**Background**

Builders of small assembly and handling machines need a compact slide table, driven by compressed air, that carries tooling out and back along a straight line. We are a specialist maker and sell through dealers. Many units will replace an older slide on a machine already in use, so the mounting faces are fixed.

**Goals**

- Stroke 30 mm, with each end adjustable inward by at least 8 mm.
- Theoretical thrust at 0.5 MPa: 314 N out and 264 N back.
- Payload 6 kg. Speed up to 500 mm/s in both directions.
- An electrical signal at each end of the stroke, for 24 V DC inputs.
- Tooling bolts to the table's face or to its front end (M6 threads).
- No lubrication in service. A dealer can change worn seals with hand tools.

**Constraints**

- 46 mm from mounting face to table face.
- Mounting face: two M6 threads 46 mm apart on the centre line, which also let M5 bolts through from the table side, and 5 mm dowel holes 70 mm apart.
- Table face: four M5 threads, 31 mm across and 50 mm along, with a 5 mm dowel hole and slot 50 mm apart.
- At most 185 mm long over everything that moves, and 80 mm wide without air fittings.
- At most 1.3 kg.
- Filtered air at 0.15 to 0.7 MPa through M5 ports. The machine's stop button dumps the air.
- Indoor machines with dust and swarf about, mounted any way up.
- 3,000 a year. This is a premium product: straight, repeatable travel comes before cost.
- Our trade is precision machining and grinding. Assembly is by hand at the bench, and any mould or die must be simple enough to pay for itself at this volume.

**Design reasoning**

## What the guide and stops must carry

At 0.7 MPa the thrust is 440 N out and 369 N back. It presses on a stop at the end of every stroke.

The worst tilt comes at the extended end. The pistons push 17.5 mm above the stop: 440 × 0.0175 = 7.7 N m. A 6 kg payload centred 6 mm ahead of the front end is about 90 mm from the guide's middle: 59 × 0.09 = 5.3 N m. Together they ask for 13 N m, and every 10 mm further out adds 0.6.

## Fitting the thrust into 46 mm

314 N at 0.5 MPa needs 628 mm² of piston. The guide takes the first 17.5 mm above the table's face, which leaves 28.5 mm.

| Choice | Option | At the brief's limits | Result |
| --- | --- | --- | --- |
| Cylinder | One bore above the guide | 28.3 mm bore in 28.5 mm, so no walls | out |
| | One bore beside the guide | side by side in 80 mm, their centres are 40 mm apart, and 440 N adds 17.6 N m of yaw | out |
| | Two 20 mm bores, 36 mm apart | fits a 72 mm body | chosen |
| Guide | Plain slide | 5.3 N m over a 32 mm arm gives two 166 N reactions; at 0.15 friction they take 50 N of the 79 N return thrust at 0.15 MPa | out |
| | Caged balls | about as long, but the cage creeps under an offset load and must be forced back | out |
| | Recirculating balls | no cage to creep | chosen |
| Stops | Beside the body | a 17 mm housing makes it 89 mm wide; 440 N at 44.5 mm adds 19.6 N m of yaw | out |
| | On the centre line | no yaw | chosen |

The body is an extrusion, so its ribs, side wings and switch grooves come with the section. The thinnest wall round the pressurised bores is about 1.2 mm, beside a locating pin's hole: 0.7 × 10.5 / 1.2 = 6.1 MPa, against a yield of about 170 MPa for 6063-T6. What the pin's 0.04 mm press fit adds, and whether it bulges the bore, has to be worked out.

## Two rows of balls in a channel

The table is a channel that runs round a fixed block, 48 × 46 × 10.5 mm. Each side has a circuit of twenty-eight 4 mm balls, with twelve in the loaded row; ten carry the preload, as the raceways ease off at both ends. The rows are 47 mm apart. The raceways are gothic arches that touch each ball at 45°, so the two rows together take load up, down and sideways. I estimate 75 N m of static pitch capacity against the 13 N m asked; this is still to be tested.

Moulded covers turn the balls round at the block's ends. A spigot and a peg locate each cover, so that its scoop meets the raceway. Scrapers outside them wipe the table's grooves.

The table's legs are thin: about 2.9 mm of steel remains behind the groove's relief. How far they spread under preload and 13 N m has to be worked out.

## Letting the rods float

Two rods and a ball guide can't all be exactly parallel. Each rod therefore holds the end plate between a flanged collar and a wide-headed bushing, with 0.5 mm radial and 0.15 mm axial play. The rods carry thrust only.

At the extended stop, thrust runs from the end plate through the table to the rear bracket. Screw friction shouldn't carry it, so each of these pieces hooks two heels behind shoulders in the table: 440 N / 38 mm² = 11.6 MPa. The end plate also wants to tip: 440 × 24.5 / 8 = 1,350 N, shared by two M5 screws.

## Stopping on steel

An M12 × 1 bolt at each end strikes the block, and a 17 mm nut locks it. A urethane plug stands 4.4 mm proud and closes under an estimated 97 N before steel meets steel: 97 × 0.0044 / 2 = 0.21 J. I limit the blow to 0.12 J. The 0.09 J left over allows 0.09 / 0.0044 = 20 N of net push while the plug closes. That relies on the throttled exhaust to balance the air, and is still to be tested. After a dump the exhaust side is empty, so the first stroke can push with up to 440 N: the buyer must be asked for a soft-start valve in the machine's supply.

With 0.61 kg of moving parts, 0.12 J allows 500 mm/s with 0.35 kg, 300 with 2 kg and 190 with 6 kg. Further bumpers on the end plate and rods act 0.5 mm beyond the bolts, in case a bolt is backed off.

## Air, switches and leads

Both ports are on one side and open into the near bore. A cross drilling at each end feeds the far bore, and a pressed-in ball closes its mouth. Bought meter-out controllers pass 100 L/min at 0.5 MPa. The return stroke at 500 mm/s must exhaust 628 mm² × 0.5 m/s × 6 bar absolute = 113 L/min, so it reaches only 440 mm/s. The outward stroke reaches 520. The rear controller and its tube must together pass at least 113 L/min. Both tubes have a 4 mm bore, as one of 2.5 mm has only 39% of the area. Which controller passes enough has to be worked out; if none fits an M5 port, a plain elbow and a controller in the tube replace it.

The front elbow lies level and faces the front. Facing the rear, it would have to be set at least 10° upward for its tube to pass the rear controller, 45 mm away, and the tube would then stand 1.5 mm above the mounting face, in the way of a wide machine plate. Wide tooling on the front must clear its tube.

A ring magnet on the near piston works two bought switches, 30 mm apart in the body's groove. Tubes and leads stay with the body, so nothing flexes.

## Pieces and how they are made

| Piece | Material | Process, and what it asks of the shape |
| --- | --- | --- |
| Body | 6063-T6 | extruded, milled, hard anodised; constant section |
| Table | 420 stainless | forged, milled, hardened, ground; 5° draft, 1.2 mm skin to remove, relief for the wheel |
| Guide block | 420 stainless | milled, hardened to 55 HRC, ground |
| End plate, bracket | 7075-T6 | milled from flat bar, anodised |
| Adjuster bolts | 42CrMo4 | turned, socket broached, hardened, plated |
| Rods, collars, bushings | 303 stainless | turned; rods ground |
| Pistons, rod covers | 6061-T6 | turned; covers hard anodised |
| Seal supports | brass | turned, nickel plated |
| Magnet holders | 5052-H32 | stamped |
| Head caps | PBT-GF30 | moulded; slides form the groove |
| Guide covers, return guides | acetal | moulded, simple two-plate tools |
| Scrapers | 304 with nitrile | stamped, lip moulded on |
| Bumpers | TPU | moulded; the end bumper's barb strips out |

Balls, pins, screws, nuts, rings, seals, magnet, switches and controllers are bought.

## Assembly and service

1. Press the plug balls and locating pins into the body.
2. Close the rear of the bores with head caps and retaining rings.
3. Push in the greased pistons with their rods, then fit the rod covers, seals and rings.
4. Fill the block's circuits, choosing balls by size class for 0.002 to 0.006 mm of preload. Slide on the table and fit the bracket.
5. Set the block on its pins and fix it with two M6 screws from the mounting face.
6. Fit the end plate, bushings, adjusters, switches and controllers.

Unscrewing an adjuster gives access to its bumper. With the end plate off, the retaining rings release the rod seals and pistons.

## Check against the brief

| Target | Verdict |
| --- | --- |
| 30 mm stroke, 8 mm adjustment | met: 30 mm, 10 mm at each end |
| 314 N out, 264 N back | met in theory, before seal friction: 0.5 MPa × 628 and 528 mm² |
| 6 kg payload | to be tested; 190 mm/s at most |
| 500 mm/s both ways | missed: 520 out, 440 back, and the higher speeds only with light loads |
| 0.15 to 0.7 MPa | missed at the low end: closing the plugs takes about 0.2 MPa |
| End signals | met: two 24 V switches |
| Mounting, table and front threads, ports | met; screws may enter the table's face by 6.5 mm at most, and tooling on the front needs an opening for the stop bolt, which stands 16.5 mm out |
| 46 mm between faces | met as drawn: 17.5 + 28.5 mm |
| Straight, repeatable travel | not shown: to be measured under load, once the legs' spread is known |
| 185 × 80 mm | 166 × 72 mm now, at both ends of travel; to be checked with shock absorbers and lock |
| 1.3 kg | 1.13 kg now, by estimate; to be checked with shock absorbers and lock |
| No lubrication | to be tested |
| Dust and swarf | to be tested |
| Mounted any way up | missed when upright: the load falls once the air is dumped |
| Service with hand tools | met: hex keys, spanners, a screwdriver and circlip pliers |
| Simple moulds and dies, cost | not costed: each tool's share per slide at 3,000 a year has to be worked out |

All three of these points are open; the first two must change before release:

- 6 kg at 500 mm/s is 0.83 J. That needs a shock absorber with its own steel stop in each M12 × 1 thread, in place of the bolt and plug. Its spring must yield to less than 14 N, seal friction included: upright, 6.61 kg takes 65 N of the 79 N return thrust at 0.15 MPa; its energy, with the thrust over its stroke, and its length within the 185 mm have to be worked out.
- There is no brake, so an upright load falls when the air is dumped. A spring-applied lock, released by air at 0.15 MPa, must hold the table; its grip, its mass within 1.3 kg and its place within 185 × 80 mm have to be worked out.
- The gap behind the end plate closes from 33.5 to 3.5 mm with up to 369 N. Whether every machine guards it must be asked of the buyer; if not, the slide needs its own guard.

None of the changes called for above is in the model yet: it still has the bolts and plugs and a rear controller of 100 L/min, and it has no lock.

design.py (build123d, millimetres) builds the pieces and their assembly, and ends with product, the parts list, where each made piece names the folder of its shop programs. Its other words: bodies: what moves as one, the first standing still; joins: how the copies of a body hold; joints: a tree, each at 0 in the pose drawn; stops: copies that meet at the end of a range; cables: drawn only; order: each copy with the way it comes from, and how far; show: about six seconds of the product at work; stands: false if it is held, hung or bolted down; mounted: what a wall, door or bench holds; bends: pressed aside as the other moves; carries: the load of its use; yearly: how many are made in a year; spec: the ratings, loads, sizes and flows of such a product; drives: what moves each axis; tools: tool points with their payload. Part 1 of 2:

FILE: design.py
"""Air slide table: twin 20 mm bores, 30 mm stroke, recirculating ball guide.

 x runs from the body's front face to the rear, heights count
from the table's face, and the ports face -y. Round pieces are built about their own z axis."""

import math

from build123d import *


# Stroke
STROKE = 30
OUT = 6  # how far the table stands out from its retracted end
OVERRUN = 0.5  # the inner bumpers lie this far beyond each adjuster
CONE = 0.3  # length of a 118 degree drill point, in diameters
LEAD = 0.4  # lead-in chamfer

# Body
BODY_L, BODY_W, HEIGHT = 94.5, 72, 46
UNDER_Z = 17.5  # seat of the guide block
WING_Z, WING_BEVEL = 29.5, 1
WAIST_Y, WAIST_Z = 30, 24
BORE, BORE_Y, BORE_Z = 20, 18, 30
BARREL_R = 12
RIB_Y, OUTER_RIB_Y, FLANK, FOOT_R = 9.25, 25.3, 33, 0.5
SWITCH_Y, SWITCH_Z, SWITCH_GROOVE = 32.5, 31, 4.3  # round groove for 4 mm position switches
SEAT_D, SEAT_DEPTH, RAMP_ANGLE = 21, 6.2, 30  # a cone leads the seals into each bore and stops its closure
RAMP = (SEAT_D - BORE) / 2 / math.tan(math.radians(RAMP_ANGLE))
RING_AT, RING_GROOVE_D, RING_GROOVE_W, RING_T = 1.5, 22, 1.1, 1  # DIN 472, 21 x 1
MOUNT_X, MOUNT_PITCH, MOUNT_DEPTH = 21, 46, 12  # M6 mounting threads, depth
MOUNT_XS = (MOUNT_X, MOUNT_X + MOUNT_PITCH)
THROUGH_D, ACCESS_D, THROUGH_SEAT_Z = 5.1, 9.5, 28.5  # M5 through-bolts
DOWEL_D, DOWEL_DEPTH = 5, 5  # 5H9 dowel holes, depth
COAT = 0.03  # what hard anodising takes from a hole
CENTRE_DOWEL_X, CENTRE_DOWEL_PITCH, SIDE_DOWEL_PITCH, SIDE_DOWEL_Y = 7, 70, 50, 29
DOWELS = [(CENTRE_DOWEL_X + k * CENTRE_DOWEL_PITCH, 0) for k in (0, 1)] + [
    (MOUNT_X + k * SIDE_DOWEL_PITCH, s * SIDE_DOWEL_Y) for k in (0, 1) for s in (1, -1)
]
BLOCK_SCREW_XS = (32.5, 50.5)
BLOCK_SCREW_D, BLOCK_SCREW_L, BLOCK_SCREW_HOLE, BLOCK_SCREW_WELL, BLOCK_SCREW_Z = 6, 30, 6.6, 13, 38  # ISO 14583 M6, shank
PORT_XS, PORT_Z = (27, 72), 36.5  # M5 x 0.8 ports: retract, extend
PORT_THREAD, PORT_DRILL, PORT_PASSAGE, PORT_PASSAGE_L = 4.5, 6.2, 2.5, 13
CROSS_XS, CROSS_D, CROSS_L = (14, BODY_L - 14), 4.2, 49  # drillings that join the bores
CHAMBER_D, CHAMBER_XS = 21, (11.4, 29)  # the bores widen, with ramps, so that the piston seals go in clear of both drillings
PLUG_D, PLUG_SEAT, PLUG_DEPTH, PLUG_ENTRY, PLUG_ENTRY_L = 5, 4.97, 8.5, 5.2, 3.5  # the balls grip inboard of the switch groove
ARCH_D, ARCH_Z, ARCH_ENDS = 19.05, 14, (3, 66)  # room for the adjusters
PINS, PIN_D, PIN_L, PIN_DEPTH, PIN_ROOM = [(14.5, 6), (54, -6)], 4, 10, 6, 4.5  # depths in the body and in the block
PIN_PRESS, PIN_SLIP, PIN_PILOT = 3.99, 4.02, 3.8  # m6 pins: 0.04 tight in the anodised body, 0.01 free in the block's ground holes

# Ball guide
# It bears about 75 N m of pitch at rest; full thrust on a stop and the payload together ask 13.
BALL, BALL_Y, BALL_Z, BALL_PITCH, ROW = 4, 23.5, 11.5, 4.05, 12
RACE_R, CONTACT = 0.53 * BALL, 45  # gothic arch: each flank is an arc that touches the ball at this angle
FLANK_Y, FLANK_Z = ((RACE_R - BALL / 2) * f(math.radians(CONTACT)) for f in (math.cos, math.sin))  # ball centre to a flank's centre
EASE, EASE_L = 0.02, 4  # the flanks fall away at both ends, so that each ball takes up its load gently
BLOCK_MOUTH_D, TABLE_MOUTH_D, TABLE_MOUTH_ANGLE = 4.5, 6.8, 30  # lead-in cones at the ends of the raceways
RELIEF_W, BLOCK_RELIEF, TABLE_RELIEF = 1.5, 2.3, 3.2  # run-out for the grinding wheel, its floor from the ball centre; the scoops run in the table's
TURN_R, RETURN_D = 3.25, 4.3
TURN_Y, RETURN_Y = BALL_Y - TURN_R, BALL_Y - 2 * TURN_R
BLOCK_X, BLOCK_L, BLOCK_W, BLOCK_Z = 10, 48, 46, 7
COVER_T, COVER_H, COVER_IN, COVER_R = 6.5, 9, 7.5, 0.6
PILOT_D, PILOT_PLAY = 6.3, 0.08  # a spigot round the return hole and a peg hold each cover within 0.1 of the raceway
PEG_D, PEG_PLAY, PEG_Y, PEG_L = 2, 0.04, 9, 1.5
SCOOP_FROM, SCOOP_GAP = 0.5, 0.2  # the scoop's tip lies under the balls, and lifts them out on a tangent
TONGUE_FROM, TONGUE_GAP = 3.5, 0.3  # behind it a tongue fills the raceway
COVER_SCREW_Y, COVER_SCREW_PITCH, COVER_SCREW_HOLE, COVER_SCREW_L = 12, 4.6, 2.2, 10
COVER_THREAD, COVER_DRILL = 4, 5.2
COVER_CORES, COVER_CORE_D, COVER_CORE_DEPTH = [(9.4, 0), (14, 0), (15.8, 2.6), (15.8, -2.6)], 1.8, 3
GUIDE_R, GUIDE_L, GUIDE_PLAY = 2.2, 7, 0.2
STUB_W, STUB_DEPTH = 2, 1.2  # a notch in the cover's pocket takes the stub of the return guide's gate
SCRAPER_T = 0.46
LIP_T, LIP_FROM, LIP_PRESS = 0.8, 15, 0.15  # the lip ends short of the screws, which clamp steel

# End plate
PLATE_T, PLATE_W, PLATE_TOP, PLATE_BEVEL = 16, 60, 39, 1.2
BUMPER_D, BUMPER_T, BUMPER_SEAT_L, BUMPER_CORE = 15, 3, 5.5, 3
CATCH_BORE, CATCH_D, CATCH_W, CATCH_AT = 7, 8, 2, 0.3  # end and adjuster bumpers snap into a groove above the floor of their seats
STEM_D, BARB_D, BARB_L = 6.8, 7.8, 2.1
PLATE_REAR = -(OUT + OVERRUN + BUMPER_T)
PLATE_X = PLATE_REAR - PLATE_T
BEAD_Y, BEAD_W, BEAD_H, BEAD_R, BEAD_BEVEL = 23.5, 1.2, 0.7, 3.5, 1.8
SHOULDER_GAP, TONGUE_PLAY, TONGUE_BEVEL, KEEL_Y, KEEL_Z = 0.2, 0.1, 0.8, 5.5, 4.5
HEEL, HEEL_YS = 2.5, (9.5, 19)  # two heels hook behind shoulders of the table, which take the stop's blow
FLOAT_HOLE, FLOAT_WELL, FLOAT_WELL_DEPTH = 9, 15, 6
TOOL_HOLES, TOOL_THREAD = [(0, BORE_Z), (19, 15), (-19, 15)], 9  # M6 workpiece threads; a 17 mm socket passes their screws' heads to the locknut
FOOT_Y, FOOT_SCREW_L, FOOT_THREAD, FOOT_DRILL = 11.5, 16, 11, 12.5  # M5 screws through the table

# Table
TABLE_L, TABLE_W, LEG_Z, LEG_IN = 131, 60, 15.5, 24  # the bracket clears the cover screws when the rod bumpers end the stroke
WEB, LEDGE_Z, LEDGE_R, FLOOR_Y, FLOOR_R = 3.8, 6.5, 0.762, 21.8, 2
CORNER_R, DRAFT, SKIN = 7, 5, 1.2  # the forging, and the skin that the mill takes off it
BOSS_X, BOSS_PITCH, BOSS_Y, BOSS_D = 26.5, 50, 15.5, 8.5
BOSS_XS = (BOSS_X, BOSS_X + BOSS_PITCH)
PAD_Y, NOTCH_W, NOTCH_Z, NOTCH_R = 7, 4.763, 4.1, 0.381  # the pads, and the cut that squares their shoulders
SLOT_L, SLOT_DEPTH, DOWEL_BOSS_D, DOWEL_BOSS_Z = 6, 4.5, 9.5, 6.2  # 5H9 hole and slot, blind in bosses that pass under the adjusters
SINK_D, SINK_BELOW = 11.2, 0.2  # ISO 10642 M5
ACCESS_XS = [x - OUT - PLATE_X for x in MOUNT_XS]  # over the through-bolts when retracted

# Adjusters
ADJUSTER_Z, ADJUSTER_D, FRONT_BOLT_L, REAR_BOLT_L = 12.5, 12, 46, 42
NOSE_D, NOSE_L, KEY, KEY_DEPTH, KEY_PILOT, CHIP_ROOM = 10.5, 3, 6, 5, 0.1, 1
BUFFER_D, BUFFER_L, BUFFER_PROUD, BUFFER_FOOT_L = 5, 20, 4.4, 4  # 85 Shore A; pressed flush by 97 N, it fills 80% of its seat
BUFFER_SEAT_L, VENT_AT = BUFFER_L - BUFFER_PROUD, 3.2  # a flat lets the air out of the blind seat
NUT_AF, NUT_T = 17, 6
BRACKET_T, BRACKET_TOP, HUMP_R, HUMP_FOOT_R, BRACKET_SCREW_Y = 13, 16.5, 8.5, 3.5, 17
BRACKET_X = PLATE_X + TABLE_L - BRACKET_T
FEET = [(x, s * y) for x, y in ((PLATE_T / 2, FOOT_Y), (TABLE_L - BRACKET_T / 2, BRACKET_SCREW_Y)) for s in (1, -1)]
PAD_ENDS = ((PLATE_T - HEEL, 1), (TABLE_L - BRACKET_T + HEEL, -1))  # each shoulder, and the way that it faces

# Rods and floating joints
ROD_D, ROD_L, ROD_FLATS, ROD_FLAT_L = 7.96, 58.5, 7, 4.5
ROD_TIP_D, ROD_TAPER = 7.2, 1.4  # the rod seal's lip rides up this taper, and up a ramp behind each flat
ROD_THREAD, ROD_DRILL = 10, 12  # M5
STUD_D, STUD_L, STUD_PILOT, STUD_RELIEF_D, STUD_RELIEF = 6, 14, 3, 4.6, 2  # M6
COLLAR_D, COLLAR_T, SLEEVE_D, COLLAR_BORE, FLOAT = 15, 1.5, 8, 5.1, 0.15
SLEEVE_L = PLATE_T - FLOAT_WELL_DEPTH + FLOAT
BUSHING_D, BUSHING_T, BUSHING_L, BUSHING_THREAD, BUSHING_KEY, BUSHING_KEY_DEPTH = 14, 5, 20, 10, 4, 3
ROD_X = PLATE_REAR + COLLAR_T

# Pistons and bore closures
PISTON_D, PISTON_L, HUB_D, MAGNET_D, MAGNET_T = 19.8, 13, 11, 19, 4
SEAL_AT, SEAL_GROOVE_W, SEAL_ROOT, SEAL_W, SEAL_D = 7.5, 2.5, 14, 1.9, 20.8
HOLDER_D, HOLDER_T, STUD_CLEAR = 17, 1.52, 6.1
HUB_L = MAGNET_T + 0.2
CROWN_D, CROWN_TO, PISTON_THREAD, PISTON_DRILL = 12, 19, 14, 15.5  # the rod's thread is blind, so no air passes the seal along it
CUSHION_D, CUSHION_T, CUSHION_BORE = 15, 2, 7.7
FLANGE_D, SPIGOT_D, O_ROOT, O_GROOVE_W, O_BORE, O_CORD = 20.9, 19.9, 17.6, 2, 17.5, 1.5
SUPPORT_T, SUPPORT_BORE, SUPPORT_NOSE_D, SUPPORT_NOSE = 1.5, 8.3, 11.9, 0.8
ROD_COVER_X = RING_AT + RING_T + SUPPORT_T
ROD_COVER_L = ROD_X + ROD_L - CUSHION_T - (STROKE - OUT + OVERRUN) - ROD_COVER_X
ROD_COVER_FLANGE, ROD_COVER_SPIGOT, ROD_COVER_NECK, ROD_COVER_O_AT, ROD_BEARING = 2, 7, 16, 3.5, 8.03
LIP_SEAL_D, LIP_SEAL_L, LIP_SEAL_ROOM = 12, 3, 4.1
CAP_L, CAP_FLANGE, CAP_O_AT, CAP_HOLLOW, CAP_FLOOR = 8.5, 3.6, 5, 14, 3
CAP_FLANGE_D, CAP_SPIGOT_D = 20.8, 19.8
CAP_ROOT_R, GATE_FLAT = 0.25, 0.4  # the flat keeps the gate's stub clear of the seat

# Speed controllers and tubes, from the port face outward
WASHER_D, WASHER_T, HEX_AF, HEX_FROM, HEX_TO, NECK_D, SPINDLE_D = 8, 0.6, 9, 1.6, 7.8, 9.4, 7
HEX_CORNER_D, GRIP_RIM = 10.2, 0.4
ELBOW_FROM, ELBOW_TO, ELBOW_D, KNOB_D, KNOB_L = 10.6, 17.4, 9.6, 9, 5
ELBOW_AT = (ELBOW_FROM + ELBOW_TO) / 2
SOCKET_FROM, TUBE_FROM, SOCKET_TO, RELEASE_TO = 6.5, 5.6, 16, 18.7
SOCKET_D, TUBE_D, TUBE_BORE = 10.2, 6, 4
ELBOW_TURNS = (180, 225)  # the front one lies level, below the mounting face

# Switches and leads
SWITCH_L, SWITCH_OUTLET, SWITCH_SCREW = 20, 4.5, 17.5
SWITCH_SENSOR = 14  # it answers within 2.5 of the magnet's middle; for strokes of 10 to 20 the rear switch is turned round, tip to tip
SWITCH_D, SWITCH_RIB, SWITCH_DROP = 4, 2.3, 0.22  # its set screw pushes a switch down onto the lips of the groove
LEAD_D, SLEEVE_OD, MARKER_L, TIE_W, TIE_T = 2.6, 4.2, 12, 2.5, 0.7
PLUG_L, PLUG_W, PLUG_H, PLUG_WAYS = 20, 16, 8, 1.5
BOOT_D, BOOT_BORE, BOOT_L, BOOT_GAP = 7.5, 6.2, 16, 1.5

BASE = (Align.CENTER, Align.CENTER, Align.MIN)
SIDES = (1, -1)


def tan(degrees):
    return math.tan(math.radians(degrees))


def both_sides(half):
    """A closed outline from its +y half."""
    return half + [(-y, z) for y, z in reversed(half) if y]


def turned(outline):
    """The half section of a round piece, from (diameter, z) corners."""
    with BuildSketch(Plane.XZ) as section:
        Polygon(*[(d / 2, z) for d, z in outline], align=None)
    return section.sketch


def drilling(d, depth, mouth=LEAD, pilot=None, pilot_depth=None):
    """A hole from z = 0 downward: lead-in, bore, the pilot drill's run-on and its point."""
    pilot, pilot_depth = pilot or d, pilot_depth or depth
    run_on = [(pilot, -depth), (pilot, -pilot_depth)] if pilot != d else []
    with BuildPart() as hole:
        revolve(turned([(0, 0), (d + 2 * mouth, 0), (d, -mouth), (d, -depth), *run_on, (0, -pilot_depth - CONE * pilot)]), Axis.Z)
    return hole.part


def passage(d, length, mouth=LEAD, far_mouth=LEAD):
    """A through hole from z = 0 downward, with its lead-ins."""
    far = [(d, far_mouth - length), (d + 2 * far_mouth, -length)] if far_mouth else [(d, -length)]
    with BuildPart() as hole:
        revolve(turned([(0, 0), (d + 2 * mouth, 0), (d, -mouth), *far, (0, -length)]), Axis.Z)
    return hole.part


def bumper_seat(depth):
    """A flat-bottomed hole from z = 0 downward, with the groove for a barb."""
    with BuildPart() as seat:
        revolve(turned([(0, 0), (CATCH_BORE + 2 * LEAD, 0), (CATCH_BORE, -LEAD), *groove(CATCH_AT - depth, CATCH_W, CATCH_D, CATCH_BORE)[::-1], (CATCH_BORE, -depth), (0, -depth)]), Axis.Z)
    return seat.part


def barb(z):
    """A bumper's foot from its end at z up to its stem, as (diameter, z) corners."""
    return [(0, z), (STEM_D - 0.2, z), (BARB_D, z + 1), (BARB_D, z + BARB_L), (STEM_D, z + BARB_L)]


def facing(direction, *points):
    """Places on a face that looks in this direction."""
    return [Plane(origin=p, z_dir=direction).location for p in points]


def body_section(stock=0.0):
    """The extrusion's outline, with stock on the mounting face and the block's seat."""
    side, top, under = BODY_W / 2, HEIGHT + stock, UNDER_Z - stock
    run = (HEIGHT - BORE_Z - BARREL_R / 2) * tan(FLANK)
    with BuildSketch() as channel:
        rise = stock * tan(FLANK)
        Polygon((RIB_Y - rise, top), (RIB_Y + run, BORE_Z + BARREL_R / 2), (OUTER_RIB_Y - run, BORE_Z + BARREL_R / 2), (OUTER_RIB_Y + rise, top), align=None)
        with Locations((BORE_Y, BORE_Z)):
            Circle(BARREL_R, mode=Mode.SUBTRACT)
        fillet(channel.vertices().filter_by_position(Axis.Y, BORE_Z, HEIGHT - 1), FOOT_R)
    with BuildSketch() as section:
        Polygon(*both_sides([(WAIST_Y - (WAIST_Z - under), under), (WAIST_Y, WAIST_Z), (WAIST_Y, WING_Z), (side, WING_Z), (side, HEIGHT - WING_BEVEL), (side - WING_BEVEL - stock, top)]), align=None)
        add([channel.sketch, channel.sketch.mirror(Plane.YZ)], mode=Mode.SUBTRACT)
        with Locations([(s * SWITCH_Y, SWITCH_Z) for s in SIDES]):
            Circle(SWITCH_GROOVE / 2, mode=Mode.SUBTRACT)
    return section.sketch


def make_body():
    groove_to = RING_AT + RING_GROOVE_W
    mouth = [(0, 0), (SEAT_D + 2 * LEAD, 0), (SEAT_D, -LEAD), (SEAT_D, -RING_AT), (RING_GROOVE_D, -RING_AT), (RING_GROOVE_D, -groove_to), (SEAT_D, -groove_to), (SEAT_D, -SEAT_DEPTH), (BORE, -SEAT_DEPTH - RAMP), (BORE, -BODY_L / 2), (0, -BODY_L / 2)]
    with BuildPart() as half_bore:
        revolve(turned(mouth), Axis.Z)
    start, end = CHAMBER_XS
    with BuildPart() as chamber:
        revolve(turned([(0, start - RAMP), (BORE, start - RAMP), (CHAMBER_D, start), (CHAMBER_D, end), (BORE, end + RAMP), (0, end + RAMP)]), Axis.Z)
    dowel = drilling(DOWEL_D + COAT, DOWEL_DEPTH, pilot=DOWEL_D - 0.2, pilot_depth=DOWEL_DEPTH + 0.5)
    mount, through = passage(6, MOUNT_DEPTH, far_mouth=0), passage(THROUGH_D, HEIGHT - UNDER_Z, far_mouth=0)
    port, port_passage = drilling(5, PORT_THREAD, 0.2, 4.2, PORT_DRILL), drilling(PORT_PASSAGE, PORT_PASSAGE_L)
    plug_seat, cross = drilling(PLUG_SEAT, PLUG_DEPTH, pilot=4.8, pilot_depth=PLUG_DEPTH + 0.5), drilling(CROSS_D, CROSS_L)
    plug_entry, pin_hole = drilling(PLUG_ENTRY, PLUG_ENTRY_L), drilling(PIN_PRESS, PIN_DEPTH, 0.3, PIN_PILOT, PIN_DEPTH + 0.5)
    with BuildPart() as body:
        extrude(Plane.YZ * body_section(), BODY_L, dir=(1, 0, 0))
        for x, way in ((0, -1), (BODY_L, 1)):
            with Locations(facing((way, 0, 0), *[(x, s * BORE_Y, BORE_Z) for s in SIDES])):
                add(half_bore.part, mode=Mode.SUBTRACT)
        with Locations(facing((1, 0, 0), *[(0, s * BORE_Y, BORE_Z) for s in SIDES])):
            add(chamber.part, mode=Mode.SUBTRACT)
        # Mounting face
        with Locations([(x, y, HEIGHT) for x, y in DOWELS]):
            add(dowel, mode=Mode.SUBTRACT)
        with Locations([(x, 0, HEIGHT) for x in MOUNT_XS]):
            add([mount, through], mode=Mode.SUBTRACT)
        with Locations([(x, 0, HEIGHT) for x in BLOCK_SCREW_XS]):
            CounterBoreHole(BLOCK_SCREW_HOLE / 2, BLOCK_SCREW_WELL / 2, HEIGHT - BLOCK_SCREW_Z, HEIGHT)
        # Guide side
        with Locations([(x, 0, ARCH_Z) for x in ARCH_ENDS]):
            Sphere(ARCH_D / 2, rotation=(0, 90, 0), mode=Mode.SUBTRACT)
        for x, way in zip(ARCH_ENDS, (-1, 1)):
            with Locations(facing((way, 0, 0), (x, 0, ARCH_Z))):
                Cylinder(ARCH_D / 2, BODY_L / 2, align=BASE, mode=Mode.SUBTRACT)
        with Locations([(x, 0, UNDER_Z) for x in MOUNT_XS]):
            Cylinder(ACCESS_D / 2, THROUGH_SEAT_Z - UNDER_Z, align=BASE, mode=Mode.SUBTRACT)
        with Locations(facing((0, 0, -1), *[(x, y, UNDER_Z) for x, y in PINS])):
            add(pin_hole, mode=Mode.SUBTRACT)
        # Air ways
        with Locations(facing((0, -1, 0), *[(x, -BODY_W / 2, PORT_Z) for x in PORT_XS])):
            add([port, port_passage], mode=Mode.SUBTRACT)
        with Locations(facing((0, 1, 0), *[(x, BODY_W / 2, PORT_Z) for x in CROSS_XS])):
            add([plug_entry, plug_seat, cross], mode=Mode.SUBTRACT)
    return body.part


def raceways(way, length, relief, mouth_d, mouth_angle):
    """The cuts for both gothic arches, with reliefs and lead-ins; way is 1 in the table and -1 in the block."""
    with BuildPart() as flank:
        with BuildSketch():
            Polygon((0, 0), (0, RACE_R + EASE), (EASE_L, RACE_R), (length - EASE_L, RACE_R), (length, RACE_R + EASE), (length, 0), align=None)
        revolve(axis=Axis.X, revolution_arc=180)
    with BuildPart() as slot:
        Box(length, 2 * relief, RELIEF_W, align=(Align.MIN, Align.CENTER, Align.CENTER))
    with BuildPart() as mouth:
        Cone(mouth_d / 2, 0, mouth_d / 2 / tan(mouth_angle), align=BASE)
    return [
        *[Pos(0, s * BALL_Y, BALL_Z) * slot.part for s in SIDES],
        *[Pos(0, s * (BALL_Y - way * FLANK_Y), BALL_Z - up * FLANK_Z) * Rot(90 - 90 * up, 0, 0) * flank.part for s in SIDES for up in SIDES],
        *[place * mouth.part for x, inward in ((0, 1), (length, -1)) for place in facing((inward, 0, 0), *[(x, s * BALL_Y, BALL_Z) for s in SIDES])],
    ]


def table_forging(top, start, length):
    """The channel as the dies leave it, from -SKIN up to the given height."""
    outer, inner = TABLE_W / 2 + (top - LEG_Z) * tan(DRAFT), FLOOR_Y + (top - WEB) * tan(DRAFT)
    rise = LEDGE_Z + SKIN - WEB
    with BuildPart() as floor:
        with Locations((TABLE_L / 2, 0, WEB)):
            Box(2 * TABLE_L, 2 * TABLE_W, 1, align=(Align.CENTER, Align.CENTER, Align.MAX))
        with BuildSketch(Plane.XY.offset(WEB)):
            with Locations([(x, s * BOSS_Y) for x in BOSS_XS for s in SIDES]):
                Circle(BOSS_D / 2)
            with Locations([(x, 0) for x in BOSS_XS]):
                Circle(DOWEL_BOSS_D / 2)
            with Locations([(x + way * (SKIN - PLATE_T), s * (PAD_Y + TABLE_W / 4)) for x, way in PAD_ENDS for s in SIDES]):
                RectangleRounded(2 * PLATE_T, TABLE_W / 2, 3)  # pads for the end plate and the adjuster bracket
        extrude(amount=rise, taper=2 * DRAFT)
        fillet([e for wire in floor.faces().filter_by(Plane.XY).sort_by(Axis.Z)[1].inner_wires() for e in wire.edges()], FLOOR_R)
        with Locations((start, 0, 0)):
            Box(length, 2 * LEG_IN, 4 * top, align=(Align.MIN, Align.CENTER, Align.CENTER), mode=Mode.INTERSECT)
    with BuildPart() as forging:
        with BuildSketch(Plane.YZ.offset(start)) as channel:
            Polygon(*both_sides([(TABLE_W / 2 - (LEG_Z + SKIN) * tan(DRAFT), -SKIN), (outer, top), (inner, top), (FLOOR_Y, WEB)]), align=None)
            fillet(channel.vertices().group_by(Axis.Y)[0], CORNER_R)
            fillet(channel.vertices().filter_by_position(Axis.Y, WEB - 0.1, WEB + 0.1), FLOOR_R)
        extrude(amount=length)
        add(floor.part)
    return forging.part


def make_table():
    forging, races = table_forging(LEG_Z, 0, TABLE_L), raceways(1, TABLE_L, TABLE_RELIEF, TABLE_MOUTH_D, TABLE_MOUTH_ANGLE)
    thread, access = passage(5, LEDGE_Z, 0.3, 0), passage(ACCESS_D, LEDGE_Z, far_mouth=0)
    sunk = passage(5.5, LEDGE_Z, (SINK_D - 5.5) / 2 + SINK_BELOW, 0)
    with BuildPart() as notch:
        with BuildSketch():
            SlotCenterToCenter(2 * HEEL_YS[1], NOTCH_W, rotation=90)
        extrude(amount=LEDGE_Z)
        fillet(notch.edges().group_by(Axis.Z)[0], NOTCH_R)
    with BuildPart() as table:
        add(forging)
        split(bisect_by=Plane.XY)
        with BuildSketch(Plane.YZ):
            with Locations((0, LEDGE_Z)):
                RectangleRounded(2 * LEG_IN, LEG_Z, LEDGE_R, align=(Align.CENTER, Align.MIN))
        extrude(amount=TABLE_L, mode=Mode.SUBTRACT)
        with Locations([(x, 0, DOWEL_BOSS_Z) for x in BOSS_XS]):
            Cylinder(DOWEL_BOSS_D / 2, SKIN, align=BASE, mode=Mode.SUBTRACT)
        with Locations([(x + way * NOTCH_W / 2, 0, NOTCH_Z) for x, way in PAD_ENDS]):
            add(notch.part, mode=Mode.SUBTRACT)
        for cut in races:
            add(cut, mode=Mode.SUBTRACT)
        # Work face
        with Locations(facing((0, 0, -1), *[(x, s * BOSS_Y, 0) for x in BOSS_XS for s in SIDES])):
            add(thread, mode=Mode.SUBTRACT)
        with Locations(facing((0, 0, -1), *[(x, y, 0) for x, y in FEET])):
            add(sunk, mode=Mode.SUBTRACT)
        with Locations(facing((0, 0, -1), *[(x, 0, 0) for x in ACCESS_XS])):
            add(access, mode=Mode.SUBTRACT)
        with Locations((BOSS_XS[0], 0, 0)):
            Cylinder(DOWEL_D / 2, SLOT_DEPTH, align=BASE, mode=Mode.SUBTRACT)
            Cylinder(DOWEL_D / 2 - 0.1, SLOT_DEPTH + 0.5, align=BASE, mode=Mode.SUBTRACT)
            Cone(DOWEL_D / 2 + LEAD, DOWEL_D / 2, LEAD, align=BASE, mode=Mode.SUBTRACT)
        with BuildSketch():
            with Locations((BOSS_XS[1], 0)):
                SlotOverall(SLOT_L, DOWEL_D)
        extrude(amount=SLOT_DEPTH, mode=Mode.SUBTRACT)
    return table.part


COVER_SCREWS = [(s * COVER_SCREW_Y, BALL_Z + k * COVER_SCREW_PITCH / 2) for s in SIDES for k in SIDES]


def make_guide_block():
    height = UNDER_Z - BLOCK_Z
    thread, access, races = passage(BLOCK_SCREW_D, height), passage(ACCESS_D, height), raceways(-1, BLOCK_L, BLOCK_RELIEF, BLOCK_MOUTH_D, 45)
    pin_hole = drilling(PIN_SLIP, PIN_ROOM, 0.3, PIN_PILOT, PIN_ROOM + 0.5)
    cover_thread, peg_hole = drilling(2, COVER_THREAD, 0.1, 1.6, COVER_DRILL), drilling(PEG_D, PEG_L + 0.2, 0.2, PEG_D - 0.2, PEG_L + 0.7)
    way_back, pilot = passage(RETURN_D, BLOCK_L / 2, far_mouth=0), passage(PILOT_D, PEG_L + 0.1, 0.2, 0)
    with BuildPart() as block:
        with BuildSketch(Plane.YZ):
            with Locations((0, BLOCK_Z)):
                Rectangle(BLOCK_W, height, align=(Align.CENTER, Align.MIN))
        extrude(amount=BLOCK_L)
        for cut in races:
            add(cut, mode=Mode.SUBTRACT)
        with Locations([(x - BLOCK_X, 0, UNDER_Z) for x in BLOCK_SCREW_XS]):
            add(thread, mode=Mode.SUBTRACT)
        with Locations((MOUNT_X - BLOCK_X, 0, UNDER_Z)):
            add(access, mode=Mode.SUBTRACT)
        with Locations([(x - BLOCK_X, y, UNDER_Z) for x, y in PINS]):
            add(pin_hole, mode=Mode.SUBTRACT)
        for x, way in ((0, -1), (BLOCK_L, 1)):
            with Locations(facing((way, 0, 0), *[(x, s * RETURN_Y, BALL_Z) for s in SIDES])):
                add([way_back, pilot], mode=Mode.SUBTRACT)
            with Locations(facing((way, 0, 0), *[(x, s * PEG_Y, BALL_Z) for s in SIDES])):
                add(peg_hole, mode=Mode.SUBTRACT)
            with Locations(facing((way, 0, 0), *[(x, y, z) for y, z in COVER_SCREWS])):
                add(cover_thread, mode=Mode.SUBTRACT)
    return block.part


# Cover, return guide and scraper: z leaves the block's end, x points at the raceway, 0 is the middle of the turn.
COVER_HOLES = [(COVER_SCREW_Y - TURN_Y, s * COVER_SCREW_PITCH / 2) for s in SIDES]


def cover_outline(gap=None):
    """The cover's face; with a gap, it has a round tongue that stays so far clear of the table's raceway."""
    with BuildSketch() as outline:
        with Locations((TURN_R, 0)):
            RectangleRounded(BALL_Y - COVER_IN, COVER_H, COVER_R, align=(Align.MAX, Align.CENTER))
            if gap:
                Circle(BALL / 2 - gap)
    return outline.sketch


def fin(gap):
    """The outline that runs in the relief at the root of the table's raceway."""
    with BuildSketch() as outline:
        Rectangle(TURN_R + TABLE_RELIEF - gap, RELIEF_W - 2 * gap, align=(Align.MIN, Align.CENTER))
    return outline.sketch


def peg(d):
    """A short plug with a lead-in, from z = 0 downward."""
    with BuildPart() as plug:
        Cylinder(d / 2, PEG_L, align=(Align.CENTER, Align.CENTER, Align.MAX))
        chamfer(plug.edges().sort_by(Axis.Z)[0], 0.2)
    return plug.part


def spigot(split_at, keep):
    """One part of the ring that carries the ball path on into the block: the cover has the outer, the return guide the inner."""
    plug = peg(PILOT_D - PILOT_PLAY)
    with BuildPart() as ring:
        with Locations((-TURN_R, 0, 0)):
            add(plug)
            Hole(RETURN_D / 2)
        split(bisect_by=Plane.YZ.offset(-split_at), keep=keep)
    return ring.part


def make_guide_cover():
    r, pocket = RETURN_D / 2, GUIDE_R + GUIDE_PLAY / 2
    ring, plug, outer_face = spigot(pocket, Keep.BOTTOM), peg(PEG_D - PEG_PLAY), Plane.XY.offset(COVER_T)
    with BuildPart() as cover:
        extrude(outer_face * cover_outline(), COVER_T, dir=(0, 0, -1), taper=1)
        with BuildSketch(outer_face):
            with Locations((TURN_R, 0)):
                Circle(BALL / 2 - TONGUE_GAP)
        extrude(amount=TONGUE_FROM - COVER_T, taper=1)
        extrude(outer_face * fin(SCOOP_GAP), COVER_T - SCOOP_FROM, dir=(0, 0, -1), taper=0.5)
        with BuildSketch():
            with BuildLine():
                Polyline((TURN_R, r), (0, r + 0.06), (0, -r - 0.06), (TURN_R, -r))
                ThreePointArc((TURN_R, -r), (TURN_R + r, 0), (TURN_R, r))
            make_face()
        revolve(axis=Axis.Y, mode=Mode.SUBTRACT)
        Cylinder(pocket, GUIDE_L + GUIDE_PLAY, rotation=(90, 0, 0), mode=Mode.SUBTRACT)
        Box(STUB_W, COVER_H, STUB_DEPTH, align=(Align.CENTER, Align.MAX, Align.MIN), mode=Mode.SUBTRACT)
        add(ring)
        with Locations((PEG_Y - TURN_Y, 0, 0)):
            add(plug)
        with Locations(COVER_HOLES):
            Cylinder(COVER_SCREW_HOLE / 2, COVER_T, align=BASE, mode=Mode.SUBTRACT)
        with Locations([(y - TURN_Y, across, COVER_T) for y, across in COVER_CORES]):
            Hole(COVER_CORE_D / 2, COVER_CORE_DEPTH)
    return cover.part


def make_return_guide():
    ring = spigot(GUIDE_R, Keep.TOP)
    with BuildPart() as guide:
        with BuildSketch():
            Rectangle(GUIDE_R, GUIDE_L, align=(Align.MIN, Align.CENTER))
            with Locations((TURN_R, 0)):
                Circle(RETURN_D / 2, mode=Mode.SUBTRACT)
        revolve(axis=Axis.Y, revolution_arc=-180)
        add(ring)
    return guide.part


def make_scraper_lip():
    outlines = [cover_outline(-LIP_PRESS), fin(0)]
    with BuildPart() as lip:
        with BuildSketch():
            add(outlines)
            with Locations((LIP_FROM - TURN_Y, 0)):
                Rectangle(LIP_FROM, 2 * COVER_H, align=(Align.MAX, Align.CENTER), mode=Mode.SUBTRACT)
        extrude(amount=LIP_T)
    return lip.part


def make_scraper_plate():
    with BuildPart() as plate:
        with BuildSketch():
            add(cover_outline(TONGUE_GAP))
            with Locations(COVER_HOLES):
                Circle(COVER_SCREW_HOLE / 2, mode=Mode.SUBTRACT)
        extrude(amount=SCRAPER_T)
    return plate.part


TONGUE_Y = LEG_IN - TONGUE_PLAY
FOOT, SHOULDER = (KEEL_Y, LEDGE_Z), (TONGUE_Y, LEG_Z + SHOULDER_GAP)  # rebates for the table's pads and legs


def end_plate_outline():
    side, crest = PLATE_W / 2, PLATE_TOP + BEAD_H
    with BuildSketch() as outline:
        Polygon((-side, KEEL_Z), (side, KEEL_Z), (side, crest - BEAD_BEVEL), (side - BEAD_BEVEL, crest), (BEAD_Y + BEAD_W, crest), (BEAD_Y, PLATE_TOP),
                (PLATE_BEVEL - side, PLATE_TOP), (-side, PLATE_TOP - PLATE_BEVEL), align=None)
        fillet(outline.vertices().sort_by_distance((BEAD_Y, PLATE_TOP))[0], BEAD_R)
    return outline.sketch


def rebates(y, z):
    """What is cut from both lower corners, outside y and below z."""
    with BuildSketch(Plane.YZ) as corners:
        with Locations([(s * (y + PLATE_W / 2), z / 2) for s in SIDES]):
            Rectangle(PLATE_W, z)
    return corners.sketch


def tongue_edges(piece):
    return [e for e in piece.edges().filter_by(Axis.X) if abs(e.center().Z - LEDGE_Z) < 0.01 and abs(e.center().Y) > HEEL_YS[1] + 1]


def heels(x):
    """Both heels under a foot, from this x toward the rear."""
    inner, outer = HEEL_YS
    with BuildPart() as pair:
        with Locations([(x, s * (inner + outer) / 2, KEEL_Z) for s in SIDES]):
            Box(HEEL, outer - inner, LEDGE_Z - KEEL_Z, align=(Align.MIN, Align.CENTER, Align.MIN))
    return pair.part


def make_end_plate():
    adjuster, tool_thread = passage(ADJUSTER_D, PLATE_T), passage(6, TOOL_THREAD, far_mouth=0)
    tool_drill, foot_thread, seat = passage(5, PLATE_T), drilling(5, FOOT_THREAD, 0.3, 4.2, FOOT_DRILL), bumper_seat(BUMPER_SEAT_L)
    with BuildPart() as plate:
        extrude(Plane.YZ * end_plate_outline(), PLATE_T, dir=(1, 0, 0))
        for y, z in (FOOT, SHOULDER):
            extrude(rebates(y, z), PLATE_T, mode=Mode.SUBTRACT)
        chamfer(tongue_edges(plate), TONGUE_BEVEL)
        add(heels(PLATE_T - HEEL))
        with Locations(facing((-1, 0, 0), *[(0, s * BORE_Y, BORE_Z) for s in SIDES])):
            CounterBoreHole(FLOAT_HOLE / 2, FLOAT_WELL / 2, FLOAT_WELL_DEPTH, PLATE_T)
        with Locations(facing((-1, 0, 0), (0, 0, ADJUSTER_Z))):
            add(adjuster, mode=Mode.SUBTRACT)
        with Locations(facing((-1, 0, 0), *[(0, y, z) for y, z in TOOL_HOLES])):
            add([tool_thread, tool_drill], mode=Mode.SUBTRACT)
        with Locations(facing((1, 0, 0), (PLATE_T, 0, BORE_Z))):
            add(seat, mode=Mode.SUBTRACT)
        with Locations(facing((0, 0, -1), *[(PLATE_T / 2, s * FOOT_Y, LEDGE_Z) for s in SIDES])):
            add(foot_thread, mode=Mode.SUBTRACT)
    return plate.part


def bracket_outline():
    with BuildSketch() as outline:
        with Locations((0, ADJUSTER_Z)):
            Circle(HUMP_R)
        with Locations((0, KEEL_Z)):
            Rectangle(2 * TONGUE_Y, BRACKET_TOP - KEEL_Z, align=(Align.CENTER, Align.MIN))
            Rectangle(2 * TONGUE_Y, KEEL_Z, align=(Align.CENTER, Align.MAX), mode=Mode.SUBTRACT)
        fillet([v for v in outline.vertices() if abs(v.Y - BRACKET_TOP) < 0.01 and abs(v.X) < HUMP_R], HUMP_FOOT_R)
    return outline.sketch


def make_adjuster_bracket():
    adjuster = passage(ADJUSTER_D, BRACKET_T)
    with BuildPart() as bracket:
        extrude(Plane.YZ * bracket_outline(), BRACKET_T, dir=(1, 0, 0))
        extrude(rebates(*FOOT), BRACKET_T, mode=Mode.SUBTRACT)
        chamfer(tongue_edges(bracket), TONGUE_BEVEL)
        add(heels(0))
        with Locations(facing((-1, 0, 0), (0, 0, ADJUSTER_Z))):
            add(adjuster, mode=Mode.SUBTRACT)
        with Locations([(BRACKET_T / 2, s * BRACKET_SCREW_Y, LEDGE_Z) for s in SIDES]):
            Cylinder(2.5, BRACKET_TOP, align=BASE, mode=Mode.SUBTRACT)
            Cone(2.8, 0, 2.8 / tan(30), align=BASE, mode=Mode.SUBTRACT)
    return bracket.part


def adjuster_outline(length):
    nose = length - NOSE_L
    return [(NOSE_D, 0), (ADJUSTER_D, 0.75), (ADJUSTER_D, nose - 0.75), (NOSE_D, nose), (NOSE_D, length - 0.3), (NOSE_D - 0.6, length)]


def adjuster_bolt(length):
    socket, seat = drilling(KEY + KEY_PILOT, KEY_DEPTH + CHIP_ROOM), bumper_seat(BUFFER_SEAT_L)
    with BuildPart() as bolt:
        revolve(turned([(0, 0), *adjuster_outline(length), (0, length)]), Axis.Z)
        with Locations(facing((0, 0, -1), (0, 0, 0))):
            add(socket, mode=Mode.SUBTRACT)
        with BuildSketch():
            RegularPolygon(KEY / 2, 6, major_radius=False)
        extrude(amount=KEY_DEPTH, mode=Mode.SUBTRACT)
        with Locations((0, 0, length)):
            add(seat, mode=Mode.SUBTRACT)
    return bolt.part


def make_front_adjuster():
    return adjuster_bolt(FRONT_BOLT_L)


def make_rear_adjuster():
    return adjuster_bolt(REAR_BOLT_L)


def make_adjuster_bumper():
    with BuildPart() as bumper:
        revolve(turned([*barb(0), (STEM_D, BUFFER_FOOT_L), (BUFFER_D + 0.3, BUFFER_FOOT_L + 1), (BUFFER_D, BUFFER_L), (0, BUFFER_L)]), Axis.Z)
        fillet(bumper.edges().sort_by(Axis.Z)[-1], 0.8)
        split(bisect_by=Plane.XZ.offset(VENT_AT), keep=Keep.BOTTOM)
    return bumper.part


def make_end_bumper():
    with BuildPart() as bumper:
        revolve(turned([*barb(0.1 - BUMPER_SEAT_L), (STEM_D + 0.1, 0), (BUMPER_D, 0), (BUMPER_D - 0.1, BUMPER_T), (0, BUMPER_T)]), Axis.Z)
        fillet(bumper.edges().sort_by(Axis.Z)[-1], 0.5)
        Cylinder(BUMPER_CORE / 2, BUMPER_SEAT_L, align=(Align.CENTER, Align.CENTER, Align.MAX), mode=Mode.SUBTRACT)
    return bumper.part


def groove(at, width, root, d):
    return [(d, at), (root, at), (root, at + width), (d, at + width)]


ROD_END = ROD_L + STUD_L
ROD_NOSE = [(ROD_TIP_D, 0), (ROD_D, ROD_TAPER)]
ROD_STUD = [(ROD_D, ROD_L), (STUD_D, ROD_L), (STUD_D, ROD_END - 0.7), (STUD_D - 1.4, ROD_END)]


def make_piston_rod():
    thread = drilling(5, ROD_THREAD, 0.2, 4.2, ROD_DRILL)
    with BuildPart() as rod:
        revolve(turned([(0, 0), *ROD_NOSE, *ROD_STUD, (0, ROD_END)]), Axis.Z)
        revolve(turned(groove(ROD_L + STUD_PILOT, STUD_RELIEF, STUD_RELIEF_D, ROD_D)), Axis.Z, mode=Mode.SUBTRACT)
        with Locations(facing((0, 0, -1), (0, 0, 0))):
            add(thread, mode=Mode.SUBTRACT)
        with BuildSketch(Plane.YZ):
            Polygon((ROD_FLATS / 2, 0), (ROD_FLATS / 2 + 1, 0), (ROD_FLATS / 2 + 1, ROD_FLAT_L + 1 / tan(RAMP_ANGLE)), (ROD_FLATS / 2, ROD_FLAT_L), align=None)
            mirror(about=Plane.YZ)
        extrude(amount=ROD_D / 2, both=True, mode=Mode.SUBTRACT)
    return rod.part


COLLAR_OUTLINE = [(SLEEVE_D - 0.6, -SLEEVE_L), (SLEEVE_D, 0.3 - SLEEVE_L), (SLEEVE_D, 0), (COLLAR_D, 0), (COLLAR_D, COLLAR_T - 0.3), (COLLAR_D - 0.6, COLLAR_T)]


def make_floating_collar():
    with BuildPart() as collar:
        revolve(turned([(0, -SLEEVE_L), *COLLAR_OUTLINE, (0, COLLAR_T)]), Axis.Z)
        Hole(COLLAR_BORE / 2)
    return collar.part


BUSHING_OUTLINE = [(BUSHING_D - 0.8, -BUSHING_T), (BUSHING_D, 0.4 - BUSHING_T), (BUSHING_D, 0), (5, 0), (5, BUSHING_L - 0.6), (3.8, BUSHING_L)]


def make_floating_bushing():
    socket = drilling(BUSHING_KEY + KEY_PILOT, BUSHING_KEY_DEPTH + CHIP_ROOM / 2)
    with BuildPart() as bushing:
        revolve(turned([(0, -BUSHING_T), *BUSHING_OUTLINE, (0, BUSHING_L)]), Axis.Z)
        with Locations(facing((0, 0, -1), (0, 0, -BUSHING_T))):
            add(socket, mode=Mode.SUBTRACT)
        with BuildSketch(Plane.XY.offset(-BUSHING_T)):
            RegularPolygon(BUSHING_KEY / 2, 6, major_radius=False)
        extrude(amount=BUSHING_KEY_DEPTH, mode=Mode.SUBTRACT)
    return bushing.part


PISTON_OUTLINE = [(HUB_D - 0.6, 0), (HUB_D, 0.3), (HUB_D, HUB_L), (PISTON_D - 0.6, HUB_L), (PISTON_D, HUB_L + 0.3), (PISTON_D, PISTON_L - 0.5), (PISTON_D - 1, PISTON_L)]
CROWN = [(CROWN_D, PISTON_L), (CROWN_D, CROWN_TO - 0.5), (CROWN_D - 1, CROWN_TO)]


def make_piston():
    pilot, thread = passage(STUD_CLEAR, HUB_L, 0.3, 0), drilling(STUD_D, PISTON_THREAD, 0.3, 5, PISTON_DRILL)
    with BuildPart() as piston:
        revolve(turned([(0, 0), *PISTON_OUTLINE, *CROWN, (0, CROWN_TO)]), Axis.Z)
        revolve(turned(groove(SEAL_AT, SEAL_GROOVE_W, SEAL_ROOT, PISTON_D + 1)), Axis.Z, mode=Mode.SUBTRACT)
        with Locations(facing((0, 0, -1), (0, 0, 0))):
            add([pilot, thread], mode=Mode.SUBTRACT)
    return piston.part


def make_magnet_holder():
    with BuildPart() as holder:
        Cylinder(HOLDER_D / 2, HOLDER_T, align=BASE)
        Hole(STUD_CLEAR / 2)
    return holder.part


def make_rod_bumper():
    with BuildPart() as bumper:
        Cylinder(CUSHION_D / 2, CUSHION_T, align=BASE)
        Hole(CUSHION_BORE / 2)
    return bumper.part


ROD_COVER_OUTLINE = [
    (FLANGE_D, 0), (FLANGE_D, ROD_COVER_FLANGE), (SPIGOT_D, ROD_COVER_FLANGE + RAMP), (SPIGOT_D, ROD_COVER_SPIGOT - LEAD), (SPIGOT_D - 2 * LEAD, ROD_COVER_SPIGOT),
    (ROD_COVER_NECK, ROD_COVER_SPIGOT), (ROD_COVER_NECK, ROD_COVER_L - LEAD), (ROD_COVER_NECK - 2 * LEAD, ROD_COVER_L),
]
SEAL_RECESS = [(LIP_SEAL_D + 0.6, 0), (LIP_SEAL_D, 0.5), (LIP_SEAL_D, LIP_SEAL_ROOM), (ROD_BEARING, LIP_SEAL_ROOM)]


def make_rod_cover():
    bearing = passage(ROD_BEARING, ROD_COVER_L, far_mouth=0)
    with BuildPart() as cover:
        revolve(turned([(0, 0), *ROD_COVER_OUTLINE, (0, ROD_COVER_L)]), Axis.Z)
        revolve(turned(groove(ROD_COVER_O_AT, O_GROOVE_W, O_ROOT, FLANGE_D)), Axis.Z, mode=Mode.SUBTRACT)
        revolve(turned([(0, 0), *SEAL_RECESS, (0, LIP_SEAL_ROOM)]), Axis.Z, mode=Mode.SUBTRACT)
        with Locations((0, 0, ROD_COVER_L)):
            add(bearing, mode=Mode.SUBTRACT)
    return cover.part


def make_seal_support():
    with BuildPart() as support:
        Cylinder(FLANGE_D / 2, SUPPORT_T, align=BASE)
        Cylinder(SUPPORT_NOSE_D / 2, SUPPORT_T + SUPPORT_NOSE, align=BASE)
        Hole(SUPPORT_BORE / 2)
    return support.part


def make_head_cap():
    with BuildPart() as cap:
        revolve(turned([(0, 0), (CAP_FLANGE_D - 0.1, 0), (CAP_FLANGE_D, CAP_FLANGE), (CAP_SPIGOT_D, CAP_FLANGE + RAMP), *groove(CAP_O_AT, O_GROOVE_W, O_ROOT, CAP_SPIGOT_D),
                        (CAP_SPIGOT_D, CAP_L - 0.5), (CAP_SPIGOT_D - 1, CAP_L), (CAP_HOLLOW + 0.3, CAP_L), (CAP_HOLLOW, CAP_FLOOR), (0, CAP_FLOOR)]), Axis.Z)
        rims = cap.edges().filter_by(GeomType.CIRCLE)
        fillet([e for e in rims if abs(2 * e.radius - O_ROOT) < 0.01], CAP_ROOT_R)
        fillet(cap.edges().filter_by(GeomType.CIRCLE).filter_by_position(Axis.Z, CAP_FLOOR - 0.1, CAP_FLOOR + 0.1), 1.2)
        with Locations(Pos(0, GATE_FLAT - CAP_FLANGE_D / 2, CAP_FLANGE) * Rot(1, 0, 0)):
            Box(CAP_FLANGE_D, 2, 2 * CAP_L, align=(Align.CENTER, Align.MAX, Align.CENTER), mode=Mode.SUBTRACT)
    return cap.part


# Bought pieces


def make_ball(d):
    with BuildPart() as ball:
        Sphere(d / 2)
    return ball.part


def make_pin():
    with BuildPart() as pin:
        Cylinder(PIN_D / 2, PIN_L, align=BASE)
        chamfer(pin.edges().filter_by(GeomType.CIRCLE), 0.4)
    return pin.part


def make_block_screw():
    with BuildPart() as screw:
        with BuildSketch(Plane.XZ) as head:
            with BuildLine():
                r = BLOCK_SCREW_D / 2
                Polyline((0, 4.6), (0, -BLOCK_SCREW_L), (r - 0.5, -BLOCK_SCREW_L), (r, 0.5 - BLOCK_SCREW_L), (r, 0), (6, 0), (6, 2.6))
                RadiusArc((6, 2.6), (0, 4.6), -10)
            make_face()
            fillet(head.vertices().sort_by_distance((6, 2.6))[0], 1.5)
        revolve(axis=Axis.Z)
        with BuildSketch(Plane.XY.offset(4.6)) as recess:  # hexalobular T30
            Circle(2.8)
            with PolarLocations(3, 6):
                Circle(1, mode=Mode.SUBTRACT)
            fillet(recess.vertices().filter_by(lambda v: abs(v.Y) > 0.01), 0.3)
        extrude(amount=-2.6, mode=Mode.SUBTRACT)
    return screw.part


def make_foot_screw():
    with BuildPart() as screw:
        revolve(turned([(0, -FOOT_SCREW_L), (4, -FOOT_SCREW_L), (5, 0.5 - FOOT_SCREW_L), (5, (5 - SINK_D) / 2), (SINK_D, 0), (0, 0)]), Axis.Z)
        with BuildSketch():
            RegularPolygon(1.5, 6, major_radius=False)
        extrude(amount=-2.2, mode=Mode.SUBTRACT)
    return screw.part


def make_cover_screw():
    with BuildPart() as screw:
        revolve(turned([(0, -COVER_SCREW_L), (1.5, -COVER_SCREW_L), (2, 0.25 - COVER_SCREW_L), (2, 0), (4, 0), (4, 0.7), (2.4, 1.6), (0, 1.6)]), Axis.Z)
        with BuildSketch(Plane.XY.offset(1.6)):
            Rectangle(2, 0.5)
            Rectangle(0.5, 2)
        extrude(amount=-0.9, mode=Mode.SUBTRACT)
    return screw.part


def hexagon(across, start, end, corner=None):
    """A hexagon with its corners turned off at both faces, and to the corner diameter all along."""
    corner = corner or across / math.cos(math.radians(30)) + 0.2
    drop = (corner - across) / 2 * tan(30)
    with BuildPart() as prism:
        with BuildSketch(Plane.XY.offset(start)):
            RegularPolygon(across / 2, 6, major_radius=False)
        extrude(amount=end - start)
        revolve(turned([(0, start), (across - 0.2, start), (corner, start + drop), (corner, end - drop), (across - 0.2, end), (0, end)]), Axis.Z, mode=Mode.INTERSECT)
    return prism.part


def make_locknut():
    blank = hexagon(NUT_AF, 0, NUT_T)
    with BuildPart() as nut:
        add(blank)
        Hole(ADJUSTER_D / 2)
    return nut.part

def make_retaining_ring():
    with BuildPart() as ring:
        with BuildSketch():
            Circle(RING_GROOVE_D / 2)
            with Locations((0.4, 0)):
                Circle(RING_GROOVE_D / 2 - 2, mode=Mode.SUBTRACT)
            with Locations([(7.7, s * 4.4) for s in SIDES]):
                Circle(1.9)
                Circle(1, mode=Mode.SUBTRACT)
            Polygon((0, 0), (14, -4.4), (14, 4.4), align=None, mode=Mode.SUBTRACT)
        extrude(amount=RING_T)
    return ring.part


def make_o_ring():
    with BuildPart() as ring:
        Torus((O_BORE + O_CORD) / 2, O_CORD / 2)
    return ring.part


def make_piston_seal():
    with BuildPart() as seal:
        with BuildSketch(Plane.XZ):
            with BuildLine():
                flank = (SEAL_D - SEAL_W) / 2
                Polyline((flank, -SEAL_W / 2), (SEAL_ROOT / 2, -SEAL_W / 2), (SEAL_ROOT / 2, SEAL_W / 2), (flank, SEAL_W / 2))
                ThreePointArc((flank, SEAL_W / 2), (SEAL_D / 2, 0), (flank, -SEAL_W / 2))
            make_face()
        revolve(axis=Axis.Z)
    return seal.part


def make_rod_seal():
    with BuildPart() as seal:
        revolve(turned([(8.1, 0), (LIP_SEAL_D, 0), (LIP_SEAL_D, 1.6), (LIP_SEAL_D + 0.5, LIP_SEAL_L), (11.3, LIP_SEAL_L), (10, 1.6), (8.7, LIP_SEAL_L), (7.5, LIP_SEAL_L), (8.1, 1.6)]), Axis.Z)
    return seal.part


def make_magnet():
    with BuildPart() as magnet:
        Cylinder(MAGNET_D / 2, MAGNET_T, align=BASE)
        Hole(HUB_D / 2 + 0.05)
    return magnet.part


def make_controller_stud():
    spanner = hexagon(HEX_AF, HEX_FROM, HEX_TO, HEX_CORNER_D)
    with BuildPart() as stud:
        revolve(turned([(PORT_PASSAGE, -3.2), (4.2, -3.2), (5, -2.8), (5, WASHER_T), (WASHER_D, WASHER_T), (WASHER_D, HEX_TO), (NECK_D, HEX_TO), (NECK_D, ELBOW_FROM), (SPINDLE_D, ELBOW_FROM), (SPINDLE_D, ELBOW_TO), (0, ELBOW_TO), (0, ELBOW_TO - 1.5), (PORT_PASSAGE, ELBOW_TO - 1.5)]), Axis.Z)
        add(spanner)
        Cylinder(PORT_PASSAGE / 2, ELBOW_AT, align=BASE, mode=Mode.SUBTRACT)
        with Locations((0, 0, ELBOW_AT)):
            Cylinder(1, ELBOW_D, rotation=(0, 90, 0), mode=Mode.SUBTRACT)
    return stud.part


def make_controller_washer():
    with BuildPart() as washer:
        Cylinder(WASHER_D / 2, WASHER_T, align=BASE)
        Hole(2.5)
    return washer.part


def make_controller_knob():
    with BuildPart() as knob:
        Cylinder(KNOB_D / 2, KNOB_L, align=BASE)
        chamfer(knob.edges().sort_by(Axis.Z)[-1], 0.3)
        with Locations((0, 0, 1.2)), PolarLocations(KNOB_D / 2, 4, 45):
            Box(1.2, 2, KNOB_L - 1.4, align=BASE)
        with PolarLocations(KNOB_D / 2, 4, 0):
            with Locations([(0, s * 1.1, 0) for s in SIDES]):
                Box(1.4, 0.4, 2.8, align=BASE, mode=Mode.SUBTRACT)
    return knob.part


def make_controller_elbow():
    tube, socket, release = TUBE_D, SOCKET_D, TUBE_D + 1.6
    with BuildPart() as branch:
        revolve(turned([(0, 0), (ELBOW_TO - ELBOW_FROM - 0.2, 0), (ELBOW_TO - ELBOW_FROM - 0.2, 4.2), (tube / 2 + 5, SOCKET_FROM), (socket - 0.6, SOCKET_FROM), (socket, SOCKET_FROM + 0.3), (socket, SOCKET_TO - 0.3), (socket - 0.6, SOCKET_TO),
                        (socket - 1.4, SOCKET_TO), (socket - 1.4, SOCKET_TO + GRIP_RIM), (0, SOCKET_TO + GRIP_RIM)]), Axis.Z)
    with BuildPart() as way:
        revolve(turned([(0, 0), (PORT_PASSAGE, 0), (PORT_PASSAGE, TUBE_FROM), (tube, TUBE_FROM), (tube, SOCKET_TO - 3), (release, SOCKET_TO - 3), (release, RELEASE_TO), (0, RELEASE_TO)]), Axis.Z)
    with BuildPart() as elbow:
        Cylinder(ELBOW_D / 2, ELBOW_TO - ELBOW_FROM)
        add(branch.part, rotation=(0, 90, 0))
        add(way.part, rotation=(0, 90, 0), mode=Mode.SUBTRACT)
        Cylinder(SPINDLE_D / 2, ELBOW_TO - ELBOW_FROM, mode=Mode.SUBTRACT)
        Cylinder(SPINDLE_D / 2 + 0.5, 3, mode=Mode.SUBTRACT)
    return elbow.part


def make_release_ring():
    tube, d, rim = TUBE_D, SOCKET_D, RELEASE_TO - 1.5
    with BuildPart() as ring:
        revolve(turned([(tube, SOCKET_TO - 3), (tube + 1.6, SOCKET_TO - 3), (tube + 1.6, rim), (d, rim), (d, RELEASE_TO - 0.3), (d - 0.6, RELEASE_TO), (tube, RELEASE_TO)]), Axis.Z)
    return ring.part


def make_blue_tube():
    with BuildPart() as tube:
        with BuildLine() as path:
            straight = Line((TUBE_FROM, 0, 0), (RELEASE_TO, 0, 0))
            bend = TangentArc(straight @ 1, (RELEASE_TO + 4, 0.25, -0.4), tangent=(1, 0, 0))
            Line(bend @ 1, bend @ 1 + (bend % 1) * 15)
        with BuildSketch(Plane.YZ.offset(TUBE_FROM)):
            Circle(TUBE_D / 2)
            Circle(TUBE_BORE / 2, mode=Mode.SUBTRACT)
        sweep(path=path.line)
    return tube.part


def make_black_tube():
    with BuildPart() as tube:
        with BuildSketch(Plane.YZ.offset(TUBE_FROM)):
            Circle(TUBE_D / 2)
            Circle(TUBE_BORE / 2, mode=Mode.SUBTRACT)
        extrude(amount=20)
    return tube.part


def make_switch():
    with BuildPart() as switch:
        with BuildSketch(Plane.YZ):
            Circle(SWITCH_D / 2)
            with Locations((0, 1.3)):
                Rectangle(SWITCH_D, 1, align=(Align.CENTER, Align.MIN), mode=Mode.SUBTRACT)
            Rectangle(2.7, SWITCH_RIB, align=(Align.CENTER, Align.MAX))
        extrude(amount=SWITCH_L)
        with Locations((SWITCH_SCREW, 0, 0)):
            Hole(1)
    return switch.part


def make_switch_screw():
    with BuildPart() as screw:
        revolve(turned([(0, -4), (0.6, -4), (2, -3.3), (2, 0), (0, 0)]), Axis.Z)
        with BuildSketch():
            RegularPolygon(0.45, 6, major_radius=False)
        extrude(amount=-1, mode=Mode.SUBTRACT)
    return screw.part


def make_marker_sleeve():
    with BuildPart() as sleeve:
        Cylinder(SLEEVE_OD / 2, MARKER_L, align=BASE)
        Hole(LEAD_D / 2 + 0.05)
    return sleeve.part


def make_plug_sleeve():
    with BuildPart() as sleeve:
        Cylinder(BOOT_D / 2, BOOT_L, align=BASE)
        Hole(BOOT_BORE / 2)
    return sleeve.part


def make_cable_tie(strands):
    """A band drawn tight round leads that lie side by side along x, with its head toward +x."""
    room = LEAD_D + 0.1
    length = room + (strands - 1) * LEAD_D + 0.1
    with BuildPart() as head:
        Box(3.8, 3.8, 4.2, align=(Align.MIN, Align.CENTER, Align.CENTER))
        fillet(head.edges(), 0.6)
        with Locations((3.8, 0, 0)):
            Box(3, 1.2, TIE_W + 0.2, mode=Mode.SUBTRACT)
    with BuildPart() as tie:
        with BuildSketch():
            SlotOverall(length + 2 * TIE_T, room + 2 * TIE_T)
            SlotOverall(length, room, mode=Mode.SUBTRACT)
        extrude(amount=TIE_W / 2, both=True)
        with Locations((length / 2 + 0.1, 0, 0)):
            add(head.part)
    return tie.part


def make_plug():
    with BuildPart() as plug:
        Box(PLUG_L / 2, PLUG_W - 2, PLUG_H, align=(Align.MIN, Align.CENTER, Align.MIN))
        Box(1, PLUG_W, PLUG_H, align=(Align.MIN, Align.CENTER, Align.MIN))
        with Locations((PLUG_L / 2, 0, 1)):
            Box(PLUG_L / 2, PLUG_W - 3.5, PLUG_H - 2, align=(Align.MIN, Align.CENTER, Align.MIN))
        with BuildSketch(Plane.XZ):  # latch, which keys it too
            Polygon((2, PLUG_H), (PLUG_L - 6, PLUG_H - 1), (PLUG_L - 2, PLUG_H - 1), (PLUG_L - 6, PLUG_H + 1.5), (2, PLUG_H + 1.5), align=None)
        extrude(amount=2, both=True)
        with Locations((0, 0, PLUG_H / 2)):
            Box(6, PLUG_W - 5, 3.4, mode=Mode.SUBTRACT)
        with Locations([(PLUG_L, (k - 1.5) * 2.8, PLUG_H / 2) for k in range(4)]):
            Box(12, 1.6, 1.6, mode=Mode.SUBTRACT)
    return plug.part


# Places


def rearward(x, y, z, spin=0):
    """A round piece whose z points to the rear."""
    return Pos(x, y, z) * Rot(spin, 0, 0) * Rot(0, 90, 0)


def forward(x, y, z, spin=0):
    return Pos(x, y, z) * Rot(spin, 0, 0) * Rot(0, -90, 0)


def in_bores(x, place=rearward, spin=0):
    return [place(x, -s * BORE_Y, BORE_Z, spin) for s in SIDES]
